**2.5-inch SAS solid-state drive for servers**

**Who needs it and why**
- Server and storage-array builders need fast storage that can be changed while the rack runs.
- A premium product: reliability comes before unit cost.
- Volume: 500,000 a year.

**Function**
- 3.84 TB class, with two SAS ports at 24 Gb/s.
- Draws no more than 17 W, from 12 V.
- Test staff must reach the debug lines with the case shut, using their 16-way flat cable (0.5 mm pitch, 0.3 mm thick).
- Circuit design, firmware and power-loss protection have their own brief.

**Must fit**
- SFF-8201 bay: 69.85 mm wide, at most 15 mm high; body at most 100.45 mm long without the connector's tip.
- Carrier screws, M3, 14 and 90.6 mm from the connector end: four underneath, 61.72 mm apart, entering 2.5 mm; or four in the sides, 3 mm up, entering 3 mm. A carrier uses one set.
- Connector to SFF-8482 and SFF-8680, placed to SFF-8223: 4.8 mm off the centreline, tongue centred 3.5 mm above the mounting face, tongue root 9.4 mm before the first holes.

**Use and loads**
- Plugged into live backplanes: grounds must connect first.
- The connector takes a 50 N push along the drive. Its electrical joints must not carry this load.
- Mass: 180 g at most.

**Environment**
- Indoor, dry, 0 to 70 °C measured on the case.
- Host fans give air at 35 °C and 2.5 m/s, from the end away from the connector towards it.
- At the drive's full load, the case must stay below 70 °C.

# The design

## What the bay leaves free

The bay, the screws and the connector fix the outline. What remains is a 15 mm height in which to fit the chips, cool them and hold the connector firmly.

- **Heat.** The case may run 35 K above the air. The chips give 5.6 W (controller) + 8 × 0.7 W (flash) + 3 × 0.5 W (DRAM) = 12.7 W. With 2 W for the supplies, the drive draws 14.7 W.
- **Push.** 50 N acts 4.8 mm off centre, so two fixings at x ±24.4 share it unequally. The nearer one takes 50 × 29.2 / 48.8 = 30 N.
- **Current.** At the 17 W limit, 17 / 12 = 1.4 A passes through three blades, about 0.5 A each against their 1.5 A rating.

Sizes below run across from the middle (x), from the plug end (y) and up from the mounting face (z).

## Choices that shape the drive

| Question | Option | Result |
|---|---|---|
| Cooling | Closed two-part case | About 167 cm² of top, underside and sides at 19 W/m²K: 17 / (0.0167 × 19) = 54 K rise. Too hot |
| | **Third part with an air duct** | Nine fins add 9 × 2 × 83 × 3.7 mm = 55 cm² inside |
| Holding the plug | Solder and locks only | Every push passes through the joints |
| | **Ears screwed through the board to the heat sink** | The push goes into metal |
| Placing the board | By the heat sink | 0.25 mm play in the base + 0.1 mm at the screws = 0.35 mm a side |
| | **By two pegs in the base** | 0.15 mm a side, before coating |
| Metal for the case | Zinc | Lid, base floor and heat-sink plate alone are about 26 cm³ × 6.7 g/cm³ = 175 g |
| | **Aluminium** | The same three plates weigh about 70 g |

## Fifteen millimetres, layer by layer

The base floor runs from z 0.5 to 1.7. Flash sits on both faces of a 1.2 mm board whose underside is at z 4.1, level with the top of the plug's tongue. The controller reaches z 6.9. A 0.9 mm pad gap follows, then the heat sink's 1.2 mm plate, fins up to z 12.7 and a 2 mm lid. That makes 14.7 mm, or 14.75 mm with the lid's 0.05 mm coat.

Eight 512 GB packages give 4,096 GB, which leaves spare flash above 3.84 TB.

## Air through the case

Air enters two vents at the rear, climbs ramps over the end of the board, runs between the fins under the lid and leaves above the plug. The channel's section is about 150 mm². The vents' tapered cells are the narrowest place, at about 135 mm².

At 2.5 m/s the vents pass at most 135 mm² × 2.5 m/s = 0.34 l/s. If that air took all the heat it would warm by 14.7 / (1.2 × 0.34) = 36 K, so the outside of the case must shed a good share too.

Pads 1.25 mm thick are squeezed to 0.9 mm, or 28%. Above the board, the controller and DRAM pads push on their chips with 733 mm² × 0.035 MPa = 26 N. A 3 mm backing pad of 762 mm², squeezed by only 20% to 2.4 mm below much the same area, pushes back with about 762 × 0.035 × 20 / 28 = 19 N. This offsets most of the push that would bow the board away from the heat sink.

## A plug that does not hang on its solder

The plug body has two ears under the board. An M2 screw passes through each ear and the board into a post of the heat sink, with 3.5 mm of entry. Four more screws hold the rest of the board. All six posts are faced to one height, which sets the height of the plug.

Four case screws clamp lid, heat sink and base. At 0.2 N m each gives about 0.2 / (0.2 × 0.002) = 500 N. With friction of 0.15, four hold 300 N against the 50 N push.

Ground blades start 0.5 mm ahead of signal blades, so they connect before these. The first port and the power blades lie on the tongue's lower face. The second port lies on its upper face, behind the bridge that keeps the plug out of SATA sockets.

## Pieces and how they are made

At 500,000 a year, dies and moulds pay for themselves, so machining is kept for locating faces, seats, threads and the heat sink's thin rim.

| Piece | Material | Process | What the process asks |
|---|---|---|---|
| Base | Aluminium A380 | Die-cast, powder coated, milled, drilled, tapped | 2° draft outside, 3° inside; at least 0.25 mm stock on pads and bands; service window open to the underside, so it needs no slide |
| Heat sink | Aluminium A380 | Die-cast with one slide for the vents; rim, fin tips and posts milled, posts tapped | Drafted fins; 0.8 mm rim cast thicker, then milled |
| Lid | Aluminium A380 | Die-cast, powder coated | Cored screw holes, drafted lip |
| Plug body | PPS, 40% glass | Injection-moulded along the mating direction, slide for the ears | Open slots, cored blank |
| 29 contacts | Copper-iron C194 | Stamped from 0.2 mm strip, plated | Constant thickness; inside bend radius of 0.4 mm on the 22 wide ones, the seven others flat |
| 2 board locks | Phosphor bronze | Stamped, tinned | Flat outline |
| Board | FR4 | Laminated, drilled, reflowed on both faces | Holes clear of the tracks |
| 5 pads | Filled silicone | Steel-rule die | Plain outlines, round corners |
| Label, seal | PET | Steel-rule die | Plain outlines, round corners |

**Bought:** controller, flash, DRAM, the 16-way push-in cable socket, and M2 screws with thread-locking patches.

## Building it from the plug outwards

1. Press the contacts and locks into the plug body.
2. Place the chips and socket, snap the plug onto the board, and reflow.
3. Lay the upper pads, set the heat sink on them, and drive the two plug screws and four board screws from below.
4. Lay the lower pads in the base and lower the board with its heat sink onto the pegs.
5. Fit the lid and its four screws, then the label and the seal.

## Check against the brief

| Target | Verdict |
|---|---|
| 69.85 mm wide, 15 mm high, 100.45 mm long | Met: 69.85, 14.75 with coat, and 100.2 without the plug's tip |
| Carrier screws | Met for place and entry: threads 4 mm deep below for 2.5 mm of screw, 4.3 mm at the sides for 3 mm. Their strength where they cross is still to be worked out |
| Connector form and place | Met at nominal size; 0.15 mm play a side at the pegs. Tolerances not yet added up |
| 3.84 TB | Met by the chips: 4,096 GB fitted. Their data lines are still to be drawn |
| Two ports at 24 Gb/s | Contacts for both provided; speed to be tested |
| 17 W | Met by the power budget: 14.7 W |
| Grounds first | Missed by the drive alone: grounds meet 0.5 mm ahead of the data and main supply blades, but together with precharge and power-disable. Before release, the server builders must say whether the ground contacts P4 and P12 in their backplanes' sockets stand ahead of the rest, and by how much. The model has no such socket |
| 50 N, joints spared | To be tested |
| Case below 70 °C | To be tested: estimate 31 K over the air, 66 °C |
| 0 to 70 °C working range | To be tested |
| 180 g | Met on paper: 160 g allowed for, about 141 g estimated |
| Debug cable with case shut | Met for access: the cable's 17 × 0.5 = 8.5 mm passes the 13 mm rear window and the socket's 8.6 mm mouth. The debug lines are still to be drawn |
| Reliability | Not shown: solder and clamps need heat-cycling tests |
| Cost | Not costed |

**Weak spots still open**
- At 17 W the same heat path would give 31 × 17 / 14.7 = 36 K, just over the limit. The limit is reached at about 14.7 × 35 / 31 = 16.6 W. If the finished drive draws more, its vents and fins must grow.
- One guide slot runs back to an ear and leaves a 0.8 mm strip on each side. If the inner strip took all 30 N, it would see 30 / (0.8 × 2.1) = 18 MPa. The plastic breaks near 180 MPa, but this leaves out bending and the sharp corner. Both must be worked out, and the corner rounded if need be, before a knock test.
- The ear holes have 0.1 mm play around their screws, so solder is spared only while the clamp holds. At a friction of 0.15, the loaded ear needs 200 N, and the plastic may relax. The clamp left at 70 °C must be worked out; below 200 N, the ears need metal sleeves.
- The plug's height includes the board's thickness and its scatter. Added to the castings' tolerances, this must fit SFF-8223, or the board needs a closer thickness.
- Bottom and side threads run into each other. Past a 0.4 mm countersink, the bottom ones are whole only to a depth of 1.5 mm and the side ones to 2.6 mm, and a carrier can use only one set, as the brief allows. Their strength must be worked out from the server builders' screw torque, still to be asked for; if it falls short, the holes that cut into the weak ones must be shallower.

design.py (build123d, millimetres) builds the pieces and their assembly, and ends with product, the parts list, where each made piece names the folder of its shop programs. Its other words: bodies: what moves as one, the first standing still; joins: how the copies of a body hold; flexible: thin and springy; order: each copy with the way it comes from, and how far; stands: false if it is held, hung or bolted down; mounted: what a wall, door or bench holds; part_of: the larger machine; yearly: how many are made in a year; spec: the ratings, loads, sizes and flows of such a product; tools: tool points with their payload.

FILE: design.py
"""2.5-inch, 15 mm dual-port SAS solid-state drive, 3.84 TB.

Sizes run from the drive's datums: x across from the middle, y from the plug end, z from the mounting pads to the lid.
"""
from math import radians, tan

from build123d import *


# Outline and mounting holes, SFF-8201
WIDTH, LENGTH, HEIGHT = 69.85, 100.2, 14.7  # the lid's coat comes on top of the height
MOUNT_X, MOUNT_YS, SIDE_Z, COUNTERSINK = 61.72 / 2, (14, 90.6), 3, 3.75
M3, M3_CORE, M2, M2_CORE, M2_MOUTH, DRILL_POINT = 3, 2.5, 2, 1.6, 2.2, 140
BOTTOM_TAP, BOTTOM_DRILL, SIDE_TAP, SIDE_DRILL = 4, 5, 4.3, 5.1

# Base
SLIGHT_DRAFT, DRAFT, CORE_DRAFT, STEP_DRAFT, PLAY, STOCK = 1, 2, 3, 10, 0.1, 0.25
FIT = 0.25  # a side, between cast, moulded and routed pieces; it takes the coat too
BASE_W, FRONT_Y, CORNER_R, EDGE_R = 69.2, 0.2, 3.5, 1.5
FACE_Z, FLOOR_Z, RIM_Z = 0.5, 1.7, 11.9
WALL, COLUMN_R, COLUMN_BLEND, ROOT_R, PILOT_D = 1.3, 2.7, 1.5, 0.8, 2.3
BAND_W, BAND_DRAFT, BAND_CHAMFER = 6.6, 2.5, 0.6
PANEL_W, PANEL_L, PANEL_Y, PANEL_R, PANEL_DEPTH = 49.8, 76.4, 52, 2, 0.15
WINDOW_W, WINDOW_Y, WINDOW_Z, NOTCH_R = 13, 98.5, 4.2, 0.5
CASE_X, CASE_TAP, CASE_DRILL, CASE_HOLE = 30.1, 4.6, 5.2, 2.6
PEG_D, PEG_Y, PEG_H, PEG_LEAD = 2.15, 26, 4, 0.4

# Heat sink
RIM_INSET, LID_Z, RIM_STOCK = 0.3, 12.7, 0.4
VENT_X, VENT_W, VENT_Z, VENT_R = 18.1, 17.5, 3.1, 0.8
CELL_W, CELL_PITCH, CELL_ROWS = 6.8, 7.9, ((4.3, 8.3), (9.4, 11))
MOUTH, RAMP = 2, 10
TROUGH_W, TROUGH_WALL, STEP_Z, RIB_T = 55, 1.2, 11.2, 1.5
FINS, FIN_PITCH, FIN_T, FIN_L, FIN_Y, CHANNEL_R = 9, 5.3, 1, 83, 44.5, 2.5
POST_X, POST_YS, POST_D, POST_TAP, POST_DRILL = 29.6, (21, 82.4), 5, 5.4, 6.2

# Lid
LID_INSET, LID_R = 0.7, 1.2
LIP_H, HEAD_D, HEAD_SUNK = 0.8, 4.5, 0.25
LABEL, SEAL, FILM = (50, 80), (6, 10), 0.1

# SAS device plug, SFF-8482 and SFF-8680, placed to SFF-8223
PLUG_X, TIP_Y, ROOT_Y, BACK_Y, PLUG_TOP = -4.8, -0.3, 4.6, 6.9, 5.3
TONGUE_W, TONGUE_T, TONGUE_Z, TONGUE_LEAD = 33.4, 1.23, 3.5, 0.3
GUIDE_GAP, GUIDE_SLOT, GUIDE_SPAN, GUIDE_LEAD, GUIDE_EDGE = 37.2, 41.1, 42.7, 0.5, 0.2
POST_GAP = 35  # between the guide slots, where they pass the back bar
KEY_W, KEY_T, KEY_SLOT = 4.8, 2.35, (0.35, 1.6)
PITCH, PORT_GAP, WIDE, STRIP = 1.27, 6.35, 0.84, 0.2
FINE_PITCH, FINE, FINE_LEG = 0.8, 0.5, 0.3  # the second port's contacts, behind the key
LONG_Y, SHORT_Y = 0.1, 0.6
LONG_PINS = "P3 P4 P5 P6 P7 P10 P12 P13 S1 S4 S7 S8 S11 S14".split()  # grounds, precharge and power-disable meet first
BARB, BARB_L, LEG, JOG_Y, JOG_ANGLE, JOG_R, TAIL_Y = 0.07, 0.8, 0.6, 7.8, 45, 0.4, 10.6
SLOT_PLAY, SLOT_LEAD, TIP_LEAD = 0.02, 0.15, 0.1
EAR_X, EAR_W, EAR_H, EAR_END, EAR_SCREW_Y, EAR_SEAT, EAR_CHAMFER = 24.4, 5.8, 2.1, 17, 10, 1.3, 0.4
LOCK_Y, LOCK_T, LOCK_HOLE, LOCK_W, LOCK_H = 14.5, 0.3, 1.4, 3, 0.8
FORK_W, FORK_SLIT, PRONG, HOOK, HOOK_RAMP, HOOK_Z, FORK_TIP = 1.3, 0.6, 0.26, 0.13, 0.65, 0.4, 1
HOLLOW, HOLLOW_X = (7.6, 2.4), 21

# Board and what it carries
BOARD_T, BOARD_W, BOARD_NECK, BOARD_END, BOARD_R = 1.2, 65, 54.6, 91, 1
BOARD_HOLE, TAB_W, COLUMN_ROOM = 2.2, 16, 4
CONTROLLER, CONTROLLER_AT = (21, 21, 1.6), (0, 37)
FLASH, FLASH_PITCH, FLASH_Y = (12, 18, 1.2), 13.2, 68
DRAM, DRAM_PITCH, DRAM_X = (13, 7.5, 1.2), 9.6, -19.3
PAD_T, PAD_GAP, PAD_R, BACKING_T = 1.25, 0.9, 1, 3  # the pads are drawn at their free thickness
SOCKET, SOCKET_WAYS, SOCKET_PITCH, SOCKET_SEAM = (12.1, 4.4, 2), 16, 0.5, 0.15
SILL, SILL_Z, SILL_OUT = (9.6, 3, 0.8), 0.3, 0.8
CABLE, WAY = (8.6, 0.3), (0.25, 0.7)
BOARD_SCREW, PLUG_SCREW, CASE_SCREW_L = (4, 1.6, 5), (3.5, 0.6, 6), 6  # head across and high, length

BASE_L, MID_Y = LENGTH - FRONT_Y, (LENGTH + FRONT_Y) / 2
VENT_Y, TROUGH_L = LENGTH - PLAY, BASE_L - 2 * (WALL + RIM_INSET)
PLUG_W, TONGUE_TOP = GUIDE_SPAN - 2 * PLUG_X, TONGUE_Z + TONGUE_T / 2
BLADE_Z, KEY_Z, JOG = TONGUE_TOP - TONGUE_T, TONGUE_TOP - KEY_T, TONGUE_T - STRIP
BOARD_Z, BOARD_TOP = TONGUE_TOP, TONGUE_TOP + BOARD_T
EAR_Z, PLATE_Z = BOARD_Z - EAR_H, BOARD_TOP + CONTROLLER[2] + PAD_GAP
CHANNEL_Z, CAST_TOP = PLATE_Z + TROUGH_WALL, LID_Z + RIM_STOCK
TAB_END = WINDOW_Y - 2 * FIT
SOCKET_Y = TAB_END - SILL_OUT - SOCKET[1] / 2
MOUNTS = [(side * MOUNT_X, y) for side in (-1, 1) for y in MOUNT_YS]
CASE_SCREWS = [(side * CASE_X, y) for side in (-1, 1) for y in MOUNT_YS]
POSTS = [(side * POST_X, y) for side in (-1, 1) for y in POST_YS]
PLUG_POSTS, LOCKS, PEGS = [[(-x, y), (x, y)] for x, y in ((EAR_X, EAR_SCREW_Y), (EAR_X, LOCK_Y), (POST_X, PEG_Y))]
FLASH_AT = [((i - 1.5) * FLASH_PITCH, FLASH_Y) for i in range(4)]
DRAM_AT = [(DRAM_X, CONTROLLER_AT[1] + i * DRAM_PITCH) for i in (-1, 0, 1)]
FLASH_PAD, DRAM_PAD = (3 * FLASH_PITCH + FLASH[0], FLASH[1]), (DRAM[0], 2 * DRAM_PITCH + DRAM[1])
# A thick pad under controller and DRAM keeps the board from bowing away from the heat sink
BACKING = (CONTROLLER_AT[0] - DRAM_X + (CONTROLLER[0] + DRAM[0]) / 2, CONTROLLER[1])
BACKING_AT = (DRAM_X + (BACKING[0] - DRAM[0]) / 2, CONTROLLER_AT[1])
P1_X = PLUG_X + (14 * PITCH - PORT_GAP - 6 * PITCH) / 2
KEY_X = P1_X + PORT_GAP / 2
WIDE_PINS = {f"P{n}": P1_X - (n - 1) * PITCH for n in range(1, 16)} | {f"S{n}": P1_X + PORT_GAP + (7 - n) * PITCH for n in range(1, 8)}
FINE_PINS = {f"S{n}": KEY_X + (11 - n) * FINE_PITCH for n in range(8, 15)}
FROM_Y, ON_Z, UNDER_Z = (Align.CENTER, Align.MIN), (Align.CENTER, Align.CENTER, Align.MIN), (Align.CENTER, Align.CENTER, Align.MAX)


def down(z):
    """A sketch plane at height z that faces the mounting pads."""
    return Plane((0, 0, z), x_dir=(-1, 0, 0), z_dir=(0, 0, -1))


def inward(y):
    """A sketch plane (x, z) at y that faces the plug end."""
    return Plane.XZ.offset(-y)


def outline(inset=0):
    with BuildSketch() as plan:
        with Locations((0, MID_Y)):
            RectangleRounded(BASE_W - 2 * inset, BASE_L - 2 * inset, CORNER_R - inset)
    return plan.sketch


def base_inside(play=0):
    """The room inside the base's rim, round the four screw columns."""
    with BuildSketch() as plan:
        add(outline(WALL + play))
        with Locations([(side * WIDTH / 2, y) for side in (-1, 1) for y in MOUNT_YS]):
            SlotCenterToCenter(WIDTH - 2 * MOUNT_X, 2 * (COLUMN_R + play), mode=Mode.SUBTRACT)
        fillet([v for v in plan.vertices().group_by(lambda v: round(abs(v.X), 2))[-1] if 2 * CORNER_R < v.Y < LENGTH - 1.5 * CORNER_R], COLUMN_BLEND)
    return plan.sketch


def vent_faces(grow=0):
    height = RIM_Z - VENT_Z + grow
    with BuildSketch() as faces:
        with GridLocations(2 * VENT_X, 0, 2, 1), Locations((0, RIM_Z)):
            Trapezoid(VENT_W + 2 * grow, height, 90 - DRAFT, rotation=180, align=FROM_Y)
        fillet(faces.vertices().group_by(Axis.Y)[0], VENT_R + grow)
    return faces.sketch


def base_pocket():
    with BuildPart() as pocket:
        with BuildSketch(down(RIM_Z)):
            add(base_inside())
        extrude(amount=RIM_Z - FLOOR_Z, taper=CORE_DRAFT)
        fillet(pocket.edges().group_by(Axis.Z)[0], ROOT_R)
    return pocket.part


def plug_cutout():
    with BuildPart() as cutout:
        with BuildSketch(down(RIM_Z)):
            grow = FIT + RIM_Z * tan(radians(SLIGHT_DRAFT))
            RectangleRounded(PLUG_W + 2 * grow, 2 * (BACK_Y + grow), NOTCH_R + grow)
        extrude(amount=RIM_Z, taper=SLIGHT_DRAFT)
    return cutout.part


def service_window():
    """Open to the underside, so that the two die halves form it between them."""
    with BuildPart() as window:
        with BuildSketch():
            with Locations((0, WINDOW_Y - WINDOW_Z * tan(radians(CORE_DRAFT)) - PLAY / 2)):
                Rectangle(WINDOW_W, 2 * WALL, align=FROM_Y)
        extrude(amount=WINDOW_Z, taper=CORE_DRAFT)
        fillet(window.edges().filter_by(Axis.Y).group_by(Axis.Z)[-1], NOTCH_R)
    return window.part


def socket_relief():
    """Squares the floor's corner behind the service window."""
    with BuildPart() as relief:
        with Locations((0, WINDOW_Y, FLOOR_Z)):
            Box(WINDOW_W, SOCKET[1], WINDOW_Z - FLOOR_Z, align=(Align.CENTER, Align.MAX, Align.MIN))
    return relief.part


def base_casting():
    """The base as cast, with stock on its pads and bands."""
    with BuildPart() as base:
        with BuildSketch(down(RIM_Z)):
            add(outline())
        extrude(amount=RIM_Z - FACE_Z, taper=DRAFT)
        fillet(base.edges().group_by(Axis.Z)[0], EDGE_R)
        # Mounting pads, which run up the sides as bands
        reach = WIDTH / 2 - MOUNT_X + STOCK + RIM_Z * tan(radians(BAND_DRAFT))
        with BuildSketch(down(RIM_Z)):
            with Locations([Location((x, y), 0 if x > 0 else 180) for x, y in MOUNTS]):
                Circle(BAND_W / 2)
                Rectangle(reach, BAND_W, align=(Align.MIN, Align.CENTER))
        extrude(amount=RIM_Z + STOCK, taper=BAND_DRAFT)
        # Cored pilots for the bottom holes
        with BuildSketch(Plane.XY.offset(-STOCK)):
            with Locations(MOUNTS):
                Circle(PILOT_D / 2)
        extrude(amount=BOTTOM_DRILL, taper=CORE_DRAFT, mode=Mode.SUBTRACT)
        # Label panel
        with BuildSketch(Plane.XY.offset(FACE_Z)):
            with Locations((0, PANEL_Y)):
                RectangleRounded(PANEL_W, PANEL_L, PANEL_R)
        extrude(amount=PANEL_DEPTH, taper=45, mode=Mode.SUBTRACT)
        add([base_pocket(), plug_cutout(), service_window(), socket_relief()], mode=Mode.SUBTRACT)
        # Notches for the vents
        with BuildSketch(inward(LENGTH)):
            add(vent_faces(FIT))
        extrude(amount=MOUTH, mode=Mode.SUBTRACT)
        fillet([e for e in base.edges(Select.LAST) if e.center().Y > LENGTH - WALL / 2 and e.center().Z < RIM_Z - PLAY], NOTCH_R)
        # Pedestal under the lower flash row
        with BuildSketch(Plane.XY.offset(FLOOR_Z)):
            with Locations((0, FLASH_Y)):
                RectangleRounded(FLASH_PAD[0] + 1, FLASH_PAD[1] + 1, PAD_R)
        extrude(amount=BOARD_Z - FLASH[2] - PAD_GAP - FLOOR_Z, taper=STEP_DRAFT)
        # Pegs that locate the board, and so the plug, to the mounting holes
        with BuildPart() as pegs:
            with Locations([(x, y, FLOOR_Z) for x, y in PEGS]):
                Cone(PEG_D / 2, PEG_D / 2 - PEG_H * tan(radians(CORE_DRAFT)), PEG_H, align=ON_Z)
            chamfer(pegs.edges().group_by(Axis.Z)[-1], PEG_LEAD)
    return base.part


def tapped_hole(d, core, thread, drilled, mouth):
    """A countersunk blind hole into -z, with the drill's point."""
    point = core / 2 / tan(radians(DRILL_POINT / 2))
    with BuildPart() as hole:
        with BuildSketch(Plane.XZ):
            Polygon((0, 0), (0, -drilled - point), (core / 2, -drilled), (core / 2, -thread), (d / 2, -thread),
                    (d / 2, (d - mouth) / 2), (mouth / 2, 0), align=None)
        revolve()
    return hole.part


def make_base():
    with BuildPart() as base:
        add(base_casting())
        # Pads and bands are milled to the SFF-8201 outline
        with BuildSketch(inward(LENGTH)) as section:
            Rectangle(WIDTH, HEIGHT, align=FROM_Y)
            chamfer(section.vertices().group_by(Axis.Y)[0], BAND_CHAMFER)
        extrude(amount=LENGTH, mode=Mode.INTERSECT)
        with Locations([Location((x, y, 0), (180, 0, 0)) for x, y in MOUNTS]):
            add(tapped_hole(M3, M3_CORE, BOTTOM_TAP, BOTTOM_DRILL, COUNTERSINK), mode=Mode.SUBTRACT)
        with Locations([Location((side * WIDTH / 2, y, SIDE_Z), (0, side * 90, 0)) for side in (-1, 1) for y in MOUNT_YS]):
            add(tapped_hole(M3, M3_CORE, SIDE_TAP, SIDE_DRILL, COUNTERSINK), mode=Mode.SUBTRACT)
        with Locations([(x, y, RIM_Z) for x, y in CASE_SCREWS]):
            add(tapped_hole(M2, M2_CORE, CASE_TAP, CASE_DRILL, M2_MOUTH), mode=Mode.SUBTRACT)
    return base.part


def channel_plan(inset=0):
    """Runs out past the plug end, where the air leaves between the fins at their full section"""
    with BuildSketch() as plan:
        with Locations((0, MID_Y + TROUGH_L / 2 - TROUGH_WALL - inset)):
            RectangleRounded(TROUGH_W - 2 * (TROUGH_WALL + inset), LENGTH + CHANNEL_R, CHANNEL_R - inset, align=(Align.CENTER, Align.MAX))
    return plan.sketch


def ramp(mouth_z, top_z):
    """The room over a slope that climbs from the vents' mouths, clear of the board."""
    start = VENT_Y - MOUTH
    with BuildPart() as room:
        with BuildSketch(Plane.YZ):
            Polygon((start - RAMP, top_z), (start, mouth_z), (VENT_Y, mouth_z), (VENT_Y, CAST_TOP), (start - RAMP, CAST_TOP), align=None)
        extrude(amount=WIDTH / 2, both=True)
    return room.part


def air_channel():
    """The room between the fins, with the two ramps that lead up to it."""
    depth = CAST_TOP - CHANNEL_Z
    with BuildPart() as ramps:
        with BuildSketch(down(CAST_TOP)):
            with GridLocations(2 * VENT_X, 0, 2, 1), Locations((0, VENT_Y - MOUTH)):
                RectangleRounded(VENT_W - 2 * TROUGH_WALL, RAMP + WALL, ROOT_R, align=(Align.CENTER, Align.MAX))
        extrude(amount=CAST_TOP - VENT_Z, taper=DRAFT)
        add(ramp(VENT_Z + TROUGH_WALL, CHANNEL_Z), mode=Mode.INTERSECT)
    with BuildPart() as channel:
        with BuildSketch(down(CAST_TOP)):
            add(channel_plan())
        extrude(amount=depth, taper=CORE_DRAFT)
        with BuildSketch(Plane.XY.offset(CHANNEL_Z)):
            with Locations((0, FIN_Y)), GridLocations(FIN_PITCH, 0, FINS, 1):
                SlotOverall(FIN_L, FIN_T + 2 * depth * tan(radians(CORE_DRAFT)), rotation=90)
        extrude(amount=depth, taper=CORE_DRAFT, mode=Mode.SUBTRACT)
        fillet(channel.edges().group_by(Axis.Z)[0], NOTCH_R)
        add(ramps.part)
    return channel.part


def inlet_cells():
    with BuildPart() as cells:
        with BuildSketch(inward(VENT_Y)):
            for low, high in CELL_ROWS:
                with GridLocations(2 * VENT_X, 0, 2, 1), GridLocations(CELL_PITCH, 0, 2, 1), Locations((0, (low + high) / 2)):
                    Rectangle(CELL_W, high - low)
        extrude(amount=MOUTH + NOTCH_R, taper=CORE_DRAFT)
    return cells.part


def case_holes(z):
    """Cored holes for the case screws, which widen from z toward the lid."""
    with BuildPart() as holes:
        with BuildSketch(Plane.XY.offset(z)):
            with Locations(CASE_SCREWS):
                Circle(CASE_HOLE / 2)
        extrude(amount=HEIGHT - z, taper=-CORE_DRAFT)
    return holes.part


def sink_casting():
    """The heat sink as cast, with stock on its rim, fin tips and posts."""
    with BuildPart() as sink:
        # Vents
        with BuildSketch(inward(VENT_Y)):
            add(vent_faces())
        extrude(amount=MOUTH + RAMP)
        add(ramp(VENT_Z - RIM_INSET, PLATE_Z - RIM_INSET), mode=Mode.INTERSECT)
        # Rim, and the step that locates it in the base
        with BuildSketch(Plane.XY.offset(RIM_Z)):
            add(outline(RIM_INSET - STOCK))
        extrude(amount=CAST_TOP - RIM_Z)
        add(case_holes(RIM_Z), mode=Mode.SUBTRACT)
        with BuildSketch(down(RIM_Z)):
            add(base_inside(FIT))
        extrude(amount=RIM_Z - STEP_Z, taper=STEP_DRAFT)
        # Trough, and a rib that stops the plug when it is knocked
        with BuildSketch(down(RIM_Z)):
            with Locations((0, MID_Y)):
                Rectangle(TROUGH_W, TROUGH_L)
        extrude(amount=RIM_Z - PLATE_Z, taper=DRAFT)
        fillet([e for e in sink.edges() if abs(e.center().Z - STEP_Z) < PLAY and abs(e.center().X) < TROUGH_W / 2 and e.length > FIN_L], FIT)
        with BuildSketch(down(PLATE_Z)):
            with Locations((0, (ROOT_Y + BACK_Y) / 2)):
                SlotOverall(PLUG_W - 2 * WALL, RIB_T)
        extrude(amount=PLATE_Z - PLUG_TOP - FIT, taper=CORE_DRAFT)
        fillet(sink.edges(Select.LAST).group_by(Axis.Z)[-1], NOTCH_R)
        # Posts for the board, with their webs, and for the plug
        for places, root in (POSTS, STEP_Z), (PLUG_POSTS, PLATE_Z):
            with BuildSketch(down(root)):
                with Locations(places):
                    Circle(POST_D / 2)
            extrude(amount=root - BOARD_TOP + STOCK, taper=DRAFT)
        with BuildSketch(down(STEP_Z)):
            with Locations([(side * TROUGH_W / 2, y) for side in (-1, 1) for y in POST_YS]):
                Rectangle(POST_D, 2 * RIB_T)
        extrude(amount=STEP_Z - PLATE_Z, taper=DRAFT)
        # Pedestals over flash and DRAM
        with BuildSketch(Plane.XY.offset(BOARD_TOP + FLASH[2] + PAD_GAP)):
            for size, place in (FLASH_PAD, (0, FLASH_Y)), (DRAM_PAD, DRAM_AT[1]):
                with Locations(place):
                    RectangleRounded(*size, PAD_R)
        extrude(amount=PLATE_Z - BOARD_TOP - FLASH[2] - PAD_GAP, taper=-STEP_DRAFT)
        add([air_channel(), inlet_cells()], mode=Mode.SUBTRACT)
    return sink.part


def make_heat_sink():
    with BuildPart() as sink:
        add(sink_casting())
        # The rim's bright edge and the lid's seat are milled
        with BuildSketch(Plane.XY.offset(RIM_Z)):
            add(outline(-1))
            add(outline(RIM_INSET), mode=Mode.SUBTRACT)
        extrude(amount=CAST_TOP - RIM_Z, mode=Mode.SUBTRACT)
        split(bisect_by=Plane.XY.offset(LID_Z), keep=Keep.BOTTOM)
        # The posts are faced to one height, which sets that of the plug
        with Locations([Location((x, y, BOARD_TOP), (180, 0, 0)) for x, y in POSTS + PLUG_POSTS]):
            Cylinder(POST_D / 2, STOCK, align=ON_Z, mode=Mode.SUBTRACT)
            add(tapped_hole(M2, M2_CORE, POST_TAP, POST_DRILL, M2_MOUTH), mode=Mode.SUBTRACT)
    return sink.part


def make_lid():
    with BuildPart() as lid:
        with BuildSketch(Plane.XY.offset(LID_Z)):
            add(outline(LID_INSET))
        extrude(amount=HEIGHT - LID_Z, taper=CORE_DRAFT)
        fillet(lid.edges().group_by(Axis.Z)[-1], LID_R)
        # Lip, recesses for label and seal, and countersinks
        with BuildSketch(down(LID_Z)):
            add(channel_plan(FIT))
            add(outline(LID_INSET + WALL), mode=Mode.INTERSECT)
        extrude(amount=LIP_H, taper=CORE_DRAFT)
        with BuildSketch(Plane.XY.offset(LID_Z - LIP_H)):
            add(channel_plan(FIT + TROUGH_WALL))
        extrude(amount=LIP_H, taper=STEP_DRAFT, mode=Mode.SUBTRACT)
        with BuildSketch(Plane.XY.offset(HEIGHT - PANEL_DEPTH)):
            for size, place in (LABEL, (0, MID_Y)), (SEAL, CASE_SCREWS[-1]):
                with Locations(place):
                    RectangleRounded(size[0] + 2 * FIT, size[1] + 2 * FIT, PAD_R + FIT)
        extrude(amount=PANEL_DEPTH, taper=-45, mode=Mode.SUBTRACT)
        with Locations([(x, y, HEIGHT) for x, y in CASE_SCREWS]):
            CounterSinkHole(CASE_HOLE / 2, HEAD_D / 2 + HEAD_SUNK, counter_sink_angle=90)
        add(case_holes(LID_Z), mode=Mode.SUBTRACT)
    return lid.part


def pin_xs(pins, long):
    return [x for pin, x in pins.items() if (pin in LONG_PINS) == long]

def contact_slots():
    """In through a funnel in the bar, and on as grooves in the tongue, whose ends shield the blades' edges."""
    with BuildPart() as slots:
        for pins, width, z in (WIDE_PINS, WIDE, BLADE_Z), (FINE_PINS, FINE, TONGUE_TOP - STRIP):
            for long, tip in (True, LONG_Y), (False, SHORT_Y):
                edge = [(tip, STRIP / 2), (BACK_Y - 2 * SLOT_LEAD, STRIP / 2), (BACK_Y, STRIP / 2 + SLOT_LEAD)]
                with BuildSketch(*[Plane.YZ.offset(x) for x in pin_xs(pins, long)]):
                    with Locations((0, z + STRIP / 2)):
                        Polygon(*edge, *[(y, -h) for y, h in reversed(edge)], align=None)
                extrude(amount=width / 2 + SLOT_PLAY, both=True)
    return slots.part


def guide_slots():
    """Funnelled on three sides, and open through the back bar, since the socket's posts stand proud of its face."""
    height, width = TONGUE_TOP - KEY_Z, (GUIDE_SLOT - POST_GAP) / 2
    with BuildPart() as slots:
        with BuildSketch(inward(TIP_Y + GUIDE_LEAD)):
            with Locations((PLUG_X, KEY_Z)), GridLocations(POST_GAP + width, 0, 2, 1):
                Rectangle(width, height, align=FROM_Y)
        extrude(amount=TIP_Y + GUIDE_LEAD - BACK_Y)
        extrude(slots.faces().group_by(Axis.Y)[0], amount=GUIDE_LEAD, taper=-45)
    return slots.part


def ear_holes():
    """A counterbore for the screw and a stepped slot for the lock, from the underside of each ear."""
    with BuildPart() as holes:
        with Locations([(x, y, EAR_Z) for x, y in PLUG_POSTS]):
            Cylinder(BOARD_HOLE / 2, EAR_H, align=ON_Z)
            Cylinder(PLUG_SCREW[0] / 2 + FIT, EAR_H - EAR_SEAT, align=ON_Z)
        with Locations([(x, y, EAR_Z) for x, y in LOCKS]):
            Box(LOCK_T, FORK_W + 2 * FIT, EAR_H, align=ON_Z)
            Box(LOCK_T, LOCK_W + 2 * SLOT_PLAY, LOCK_H, align=ON_Z)
    return holes.part


def make_plug_body():
    with BuildPart() as plug:
        # Back bar, end guides, and the blank that fills the base's cut-out
        with BuildSketch(Plane.XY.offset(FACE_Z)) as plan:
            with Locations((PLUG_X, TIP_Y)):
                Rectangle(GUIDE_SPAN, BACK_Y - TIP_Y, align=FROM_Y)
                Rectangle(GUIDE_GAP, ROOT_Y - TIP_Y, align=FROM_Y, mode=Mode.SUBTRACT)
            tips = plan.vertices().group_by(Axis.Y)[0].sort_by(Axis.X)
            chamfer(tips[1:3], GUIDE_LEAD)
            chamfer(tips[::3], GUIDE_EDGE)
            with Locations((PLUG_W / 2, BACK_Y)):
                Rectangle(PLUG_W - GUIDE_SPAN, BACK_Y - TIP_Y - GUIDE_LEAD, align=Align.MAX)
            fillet(plan.vertices().group_by(Axis.Y)[-1], NOTCH_R)
        extrude(amount=PLUG_TOP - FACE_Z)
        with BuildPart() as ears:
            with Locations([(x, EAR_END, BOARD_Z) for x, _ in PLUG_POSTS]):
                Box(EAR_W, EAR_END - BACK_Y + NOTCH_R, EAR_H, align=(Align.CENTER, Align.MAX, Align.MAX))
            # Their outer edges clear the roots of the base's columns
            chamfer(ears.edges().filter_by(Axis.Y).group_by(Axis.Z)[0].sort_by(Axis.X)[::3], EAR_CHAMFER)
        add([guide_slots(), ear_holes()], mode=Mode.SUBTRACT)
        # Tongue, and the bridge that keys it against SATA sockets
        for x, width, thickness, lead in (PLUG_X, TONGUE_W, TONGUE_T, TONGUE_LEAD), (KEY_X, KEY_W, KEY_T, GUIDE_LEAD):
            with BuildPart() as blade:
                with Locations((x, TIP_Y, TONGUE_TOP)):
                    Box(width, ROOT_Y - TIP_Y, thickness, align=(*FROM_Y, Align.MAX))
                chamfer(blade.edges().group_by(Axis.Y)[0], lead)
        for i in range(-2, 3):
            with Locations((KEY_X + i * FINE_PITCH, TIP_Y, KEY_Z)):
                Box(*KEY_SLOT, TONGUE_LEAD if i else GUIDE_LEAD, align=(*FROM_Y, Align.MIN), mode=Mode.SUBTRACT)
        # Core-out of the blank
        with BuildSketch(inward(BACK_Y - WALL)):
            with Locations((HOLLOW_X, (FACE_Z + PLUG_TOP) / 2)):
                RectangleRounded(*HOLLOW, NOTCH_R)
        extrude(amount=BACK_Y - WALL, taper=-SLIGHT_DRAFT, mode=Mode.SUBTRACT)
        add(contact_slots(), mode=Mode.SUBTRACT)
    return plug.part


def contact_outline(width, tip):
    """Chamfered blade, barbs, shoulders to press it in by, and solder leg, from the tip along one edge and back along the other."""
    half, leg, barb = width / 2, (LEG if width == WIDE else FINE_LEG) / 2, (ROOT_Y + BACK_Y + BARB_L) / 2
    edge = [(half - TIP_LEAD, tip), (half, tip + 2 * TIP_LEAD), (half, barb - BARB_L), (half + BARB, barb), (half, barb),
            (half, BACK_Y), (leg, BACK_Y), (leg, TAIL_Y)]
    return edge + [(-x, y) for x, y in reversed(edge)]


def make_contact(width, tip, jog=0):
    with BuildPart() as contact:
        with BuildSketch():
            Polygon(*contact_outline(width, tip), align=None)
        extrude(amount=jog + STRIP)
        if jog:
            with BuildSketch(Plane.YZ):
                with BuildLine():
                    FilletPolyline((TIP_Y, STRIP / 2), (JOG_Y, STRIP / 2), (JOG_Y + jog / tan(radians(JOG_ANGLE)), jog + STRIP / 2),
                                   (TAIL_Y + 1, jog + STRIP / 2), radius=JOG_R + STRIP / 2)
                    offset(amount=STRIP / 2, kind=Kind.INTERSECTION)
                make_face()
            extrude(amount=width, both=True, mode=Mode.INTERSECT)
    return contact.part


def make_long_contact():
    return make_contact(WIDE, LONG_Y, JOG)


def make_short_contact():
    return make_contact(WIDE, SHORT_Y, JOG)


def make_long_fine_contact():
    return make_contact(FINE, LONG_Y)


def make_short_fine_contact():
    return make_contact(FINE, SHORT_Y)


def lock_outline():
    """A barbed foot for the plug's ear, and two tapered prongs whose hooks spring through the board and draw the ear onto it, in (y, z)."""
    foot, side, root, hook = LOCK_W / 2, FORK_W / 2, EAR_Z + LOCK_H, BOARD_TOP + HOOK_Z
    half = [(foot, EAR_Z), (foot, EAR_Z + FIT), (foot + BARB, EAR_Z + FIT), (foot, root), (side, root),
            (side, hook - HOOK_RAMP), (side + HOOK, hook), (2 * PRONG, BOARD_TOP + FORK_TIP), (PRONG, BOARD_TOP + FORK_TIP),
            (side - PRONG, hook - HOOK_RAMP), (FORK_SLIT / 2, root)]
    return [(LOCK_Y + y, z) for y, z in half] + [(LOCK_Y - y, z) for y, z in reversed(half)]


def make_board_lock():
    with BuildPart() as lock:
        with BuildSketch():
            Polygon(*lock_outline(), align=None)
        extrude(amount=LOCK_T)
    return lock.part


def board_plan():
    front, rear = MOUNT_YS[0] + COLUMN_ROOM, MOUNT_YS[1] - COLUMN_ROOM
    edge = [(BOARD_NECK / 2, BACK_Y + FIT), (BOARD_NECK / 2, front), (BOARD_W / 2, front), (BOARD_W / 2, rear), (BOARD_NECK / 2, rear),
            (BOARD_NECK / 2, BOARD_END), (TAB_W / 2, BOARD_END), (TAB_W / 2, TAB_END)]
    with BuildSketch() as plan:
        Polygon(*edge, *[(-x, y) for x, y in reversed(edge)], align=None)
        fillet(plan.vertices(), BOARD_R)
    return plan.sketch


def make_board():
    with BuildPart() as board:
        with BuildSketch():
            add(board_plan())
            with Locations(POSTS + PLUG_POSTS + PEGS):
                Circle(BOARD_HOLE / 2, mode=Mode.SUBTRACT)
            with Locations(LOCKS):
                Circle(LOCK_HOLE / 2, mode=Mode.SUBTRACT)
        extrude(amount=BOARD_T)
    return board.part


def make_chip(size):
    with BuildPart() as chip:
        Box(*size, align=ON_Z)
    return chip.part


def make_service_socket():
    """A 16-way flat cable of 0.5 pitch is pushed in over the sill, and held by the contacts' own spring."""
    with BuildPart() as socket:
        Box(*SOCKET, align=ON_Z)
        fillet(socket.edges().filter_by(Axis.Y).group_by(Axis.Z)[-1], CABLE[1])
        with BuildSketch(inward(SOCKET[1] / 2)):
            Rectangle(SILL[0], SILL_Z + SILL[2], align=FROM_Y)
            with Locations((0, SILL_Z + SILL[2])):
                Rectangle(*CABLE, align=FROM_Y)
                with GridLocations(SOCKET_PITCH, 0, SOCKET_WAYS, 1):
                    Rectangle(*WAY, align=FROM_Y)
        extrude(amount=SILL[1] - SILL_OUT, mode=Mode.SUBTRACT)
        with Locations((0, SOCKET[1] / 2, SILL_Z + SILL[2])):
            Box(SOCKET[0], 2 * SOCKET_SEAM, SOCKET_SEAM, align=UNDER_Z, mode=Mode.SUBTRACT)
    return socket.part


def make_socket_sill():
    with BuildPart() as sill:
        with Locations((0, (SOCKET[1] - SILL[1]) / 2 + SILL_OUT, SILL_Z)):
            Box(*SILL, align=ON_Z)
        chamfer(sill.edges().filter_by(Axis.Z).group_by(Axis.Y)[-1], 0.5)
    return sill.part


def make_sheet(size, thickness):
    """A die-cut pad, label or seal."""
    with BuildPart() as sheet:
        with BuildSketch():
            RectangleRounded(*size[:2], PAD_R)
        extrude(amount=thickness)
    return sheet.part


def make_case_screw():
    with BuildPart() as screw:
        Cylinder(M2 / 2, CASE_SCREW_L, align=UNDER_Z)
        Cone(M2 / 2, HEAD_D / 2, (HEAD_D - M2) / 2, align=UNDER_Z)
        with BuildSketch():
            RegularPolygon(1.3 / 2, 6, major_radius=False)
        extrude(amount=-0.8, mode=Mode.SUBTRACT)
    return screw.part


def make_pan_screw(head_d, head_h, length):
    with BuildPart() as screw:
        Cylinder(head_d / 2, head_h, align=ON_Z)
        fillet(screw.edges().group_by(Axis.Z)[-1], head_h / 2)
        Cylinder(M2 / 2, length, align=UNDER_Z)
        with BuildSketch(Plane.XY.offset(head_h)):
            Rectangle(2, 0.5)
            Rectangle(0.5, 2)
        extrude(amount=-0.7 * head_h, mode=Mode.SUBTRACT)
    return screw.part


def at(x=0, y=0, z=0, turn=(0, 0, 0)):
    return Location((0, 0, LENGTH), (-90, 0, 0)) * Location((x, y, z), turn)


if __name__ == "__main__":
    under = (0, 180, 0)
    flash, dram, flash_pad = make_chip(FLASH), make_chip(DRAM), make_sheet(FLASH_PAD, PAD_T)
    long_contact, short_contact = make_long_contact(), make_short_contact()
    long_fine, short_fine = make_long_fine_contact(), make_short_fine_contact()
    lock, case_screw = make_board_lock(), make_case_screw()
    board_screw, plug_screw = make_pan_screw(*BOARD_SCREW), make_pan_screw(*PLUG_SCREW)
    assembly = Compound(children=[
        at() * make_base(),  # Base-1
        at() * make_heat_sink(),  # Heat sink-1
        at() * make_lid(),  # Lid-1
        at(z=BOARD_Z) * make_board(),  # Board-1
        at() * make_plug_body(),  # Plug body-1
        *[at(x, 0, BLADE_Z) * long_contact for x in pin_xs(WIDE_PINS, True)],  # Long contact
        *[at(x, 0, BLADE_Z) * short_contact for x in pin_xs(WIDE_PINS, False)],  # Short contact
        *[at(x, 0, TONGUE_TOP - STRIP) * long_fine for x in pin_xs(FINE_PINS, True)],  # Long fine contact
        *[at(x, 0, TONGUE_TOP - STRIP) * short_fine for x in pin_xs(FINE_PINS, False)],  # Short fine contact
        *[at(x - LOCK_T / 2, turn=(90, 90, 0)) * lock for x, _ in LOCKS],  # Board lock
        at(*CONTROLLER_AT, BOARD_TOP) * make_chip(CONTROLLER),  # Controller-1
        *[at(x, y, BOARD_TOP) * flash for x, y in FLASH_AT],  # Flash
        *[at(x, y, BOARD_Z, under) * flash for x, y in FLASH_AT],  # Flash
        *[at(x, y, BOARD_TOP) * dram for x, y in DRAM_AT],  # DRAM
        at(0, SOCKET_Y, BOARD_Z, under) * make_service_socket(),  # Service socket-1
        at(0, SOCKET_Y, BOARD_Z, under) * make_socket_sill(),  # Socket sill-1
        at(*CONTROLLER_AT, BOARD_TOP + CONTROLLER[2]) * make_sheet(CONTROLLER, PAD_T),  # Controller pad-1
        at(*DRAM_AT[1], BOARD_TOP + DRAM[2]) * make_sheet(DRAM_PAD, PAD_T),  # DRAM pad-1
        at(0, FLASH_Y, BOARD_TOP + FLASH[2]) * flash_pad,  # Flash pad-1
        at(0, FLASH_Y, BOARD_Z - FLASH[2], under) * flash_pad,  # Flash pad-2
        at(*BACKING_AT, BOARD_Z, under) * make_sheet(BACKING, BACKING_T),  # Backing pad-1
        *[at(x, y, BOARD_Z, under) * board_screw for x, y in POSTS],  # Board screw
        *[at(x, y, BOARD_Z - EAR_SEAT, under) * plug_screw for x, y in PLUG_POSTS],  # Plug screw
        *[at(x, y, HEIGHT - HEAD_SUNK) * case_screw for x, y in CASE_SCREWS],  # Case screw
        at(0, MID_Y, HEIGHT - PANEL_DEPTH) * make_sheet(LABEL, FILM),  # Label-1
        at(*CASE_SCREWS[-1], HEIGHT - PANEL_DEPTH) * make_sheet(SEAL, FILM),  # Tamper seal-1
    ])


def copies(name, count):
    return [f"{name}-{i + 1}" for i in range(count)]


wide_contacts = copies("Long contact", len(pin_xs(WIDE_PINS, True))) + copies("Short contact", len(pin_xs(WIDE_PINS, False)))
fine_contacts = copies("Long fine contact", len(pin_xs(FINE_PINS, True))) + copies("Short fine contact", len(pin_xs(FINE_PINS, False)))
locks = copies("Board lock", len(LOCKS))
plug_metal = wide_contacts + fine_contacts + locks
top_chips, lower_chips = ["Controller-1", *copies("Flash", 4), *copies("DRAM", 3)], copies("Flash", 8)[4:]
upper_pads, lower_pads = ["Controller pad-1", "DRAM pad-1", "Flash pad-1"], ["Flash pad-2", "Backing pad-1"]
LID_SIDE, UNDERSIDE, REAR = [0, 1, 0], [0, -1, 0], [0, 0, -1]
PLUG_PLASTIC = "PPS-GF40"  # V0 by nature, and bears reflow at 250 C, like the usual liquid-crystal polymer
CONTACT_ALLOY = "copper"  # hard copper-iron strip C194
PAD_RUBBER = "silicone"  # ultra-soft ceramic-filled thermal pad sheet, 5 W/mK and 0.035 MPa as squeezed
SOCKET_NAME = "push-in flat cable socket 16 ways 0.5 pitch, no lock"

product = {
    "name": "2.5-inch SAS enterprise solid-state drive",
    "yearly": 500000,
    "pieces": {
        # Base and lid are powder coated; the mounting pads, bands, threads and the faces on the heat sink stay bare
        "Base": {"folder": "base", "material": "aluminium A380", "finish": "#242426 paint"},
        "Heat sink": {"folder": "heat_sink", "material": "aluminium A380", "finish": "aluminium"},
        "Lid": {"folder": "lid", "material": "aluminium A380", "finish": "#242426 paint"},
        "Board": {"folder": "board", "material": "FR4", "finish": "green"},
        "Plug body": {"folder": "plug_body", "material": PLUG_PLASTIC, "finish": "#484c53 plastic"},
        "Long contact": {"folder": "long_contact", "material": CONTACT_ALLOY, "finish": "gold"},
        "Short contact": {"folder": "short_contact", "material": CONTACT_ALLOY, "finish": "gold"},
        "Long fine contact": {"folder": "long_fine_contact", "material": CONTACT_ALLOY, "finish": "gold"},
        "Short fine contact": {"folder": "short_fine_contact", "material": CONTACT_ALLOY, "finish": "gold"},
        "Board lock": {"folder": "board_lock", "material": "phosphor bronze", "finish": "tin", "flexible": True},
        "Controller pad": {"folder": "controller_pad", "material": PAD_RUBBER, "finish": "pink rubber"},
        "DRAM pad": {"folder": "dram_pad", "material": PAD_RUBBER, "finish": "pink rubber"},
        "Flash pad": {"folder": "flash_pad", "material": PAD_RUBBER, "finish": "pink rubber"},
        "Backing pad": {"folder": "backing_pad", "material": PAD_RUBBER, "finish": "pink rubber"},
        "Label": {"folder": "label", "material": "PET", "finish": "white plastic"},
        "Tamper seal": {"folder": "tamper_seal", "material": "PET", "finish": "white plastic"},
        "Controller": {"bought": "SAS-4 flash controller chip BGA-625 21 x 21 5.6 W", "finish": "nickel", "grams": 3},
        "Flash": {"bought": "NAND flash chip 512 GB BGA-132 12 x 18 0.7 W", "finish": "black plastic", "grams": 0.6},
        "DRAM": {"bought": "DDR4 memory chip 16 Gb FBGA-96 7.5 x 13 0.5 W", "finish": "black plastic", "grams": 0.25},
        "Service socket": {"bought": SOCKET_NAME, "finish": "#c9a182 plastic", "grams": 0.15},
        "Socket sill": {"bought": SOCKET_NAME, "finish": "#ece6df plastic", "grams": 0.03},
        # All screws come with a thread-locking patch
        "Board screw": {"bought": f"ISO7045 M2x{BOARD_SCREW[2]}"},
        "Plug screw": {"bought": f"low pan-head screw M2x{PLUG_SCREW[2]}, JCIS 10-70 type 2", "finish": "zinc steel", "material": "steel", "grams": 0.2,
                       "threads": [{"male": True, "d": M2, "pitch": 0.4, "from": [0, 0, 0], "to": [0, 0, -PLUG_SCREW[2]]}]},
        "Case screw": {"bought": f"ISO10642 M2x{CASE_SCREW_L}"},
    },
    "bodies": {"drive": ["Base-1"]},
    "joins": [*[[name, "Plug body-1", "press"] for name in plug_metal],
              *[[name, "Board-1", "solder"] for name in [*plug_metal, *top_chips, *lower_chips, "Service socket-1"]],
              *[[pad, "Heat sink-1", "glue"] for pad in upper_pads], *[[pad, "Base-1", "glue"] for pad in lower_pads],
              ["Label-1", "Lid-1", "glue"], ["Tamper seal-1", "Lid-1", "glue"]],
    "order": [
        {"group": "plug", "steps": [
            {"put": ["Plug body-1"]},
            *[{"put": [name], "from": REAR, "travel": 12} for name in wide_contacts + fine_contacts],
            {"put": locks, "from": UNDERSIDE, "travel": 6}]},
        {"group": "electronics", "steps": [
            {"put": ["Board-1"]},
            {"put": top_chips, "from": LID_SIDE, "travel": 5},
            {"put": lower_chips, "from": UNDERSIDE, "travel": 5},
            {"put": ["Service socket-1", "Socket sill-1"], "from": UNDERSIDE, "travel": 5},
            {"put": ["@plug"], "from": UNDERSIDE, "travel": 10},
            {"put": upper_pads, "from": LID_SIDE, "travel": 5},
            {"put": ["Heat sink-1"], "from": LID_SIDE, "travel": 15},
            {"put": copies("Plug screw", 2) + copies("Board screw", 4), "from": UNDERSIDE, "travel": 10}]},
        {"put": ["Base-1"]},
        {"put": lower_pads, "from": LID_SIDE, "travel": 15},
        {"put": ["@electronics"], "from": LID_SIDE, "travel": 20},
        {"put": ["Lid-1"], "from": LID_SIDE, "travel": 10},
        {"put": copies("Case screw", 4), "from": LID_SIDE, "travel": 10},
        {"put": ["Label-1", "Tamper seal-1"], "from": LID_SIDE, "travel": 5},
    ],
    "stands": False,
    "mounted": ["Base-1"],
    "part_of": "server drive carrier",
    "spec": {"size": [WIDTH, HEIGHT, LENGTH - TIP_Y], "grams": 160,
             "volts": 12, "watts": 14.7,
             "mates": [["Base-1", "drive 2.5"]],
             "swap": {"pull": REAR, "grip": "Base-1", "tools": True},  # pulled by its carrier's lever, then unscrewed from it
             "air": {"in": REAR, "watts": 14.7, "rise": 15, "m_s": 2.5},  # the host's air, round the case and through the vents together
             "loads": [{"on": "Plug body-1", "newtons": 50, "way": REAR}],  # a cable's socket pushed home
             "amps": dict.fromkeys(["Long contact-8", "Short contact-6", "Short contact-7"], 1.5)},  # rating of the 12 V blades, P13 to P15
}
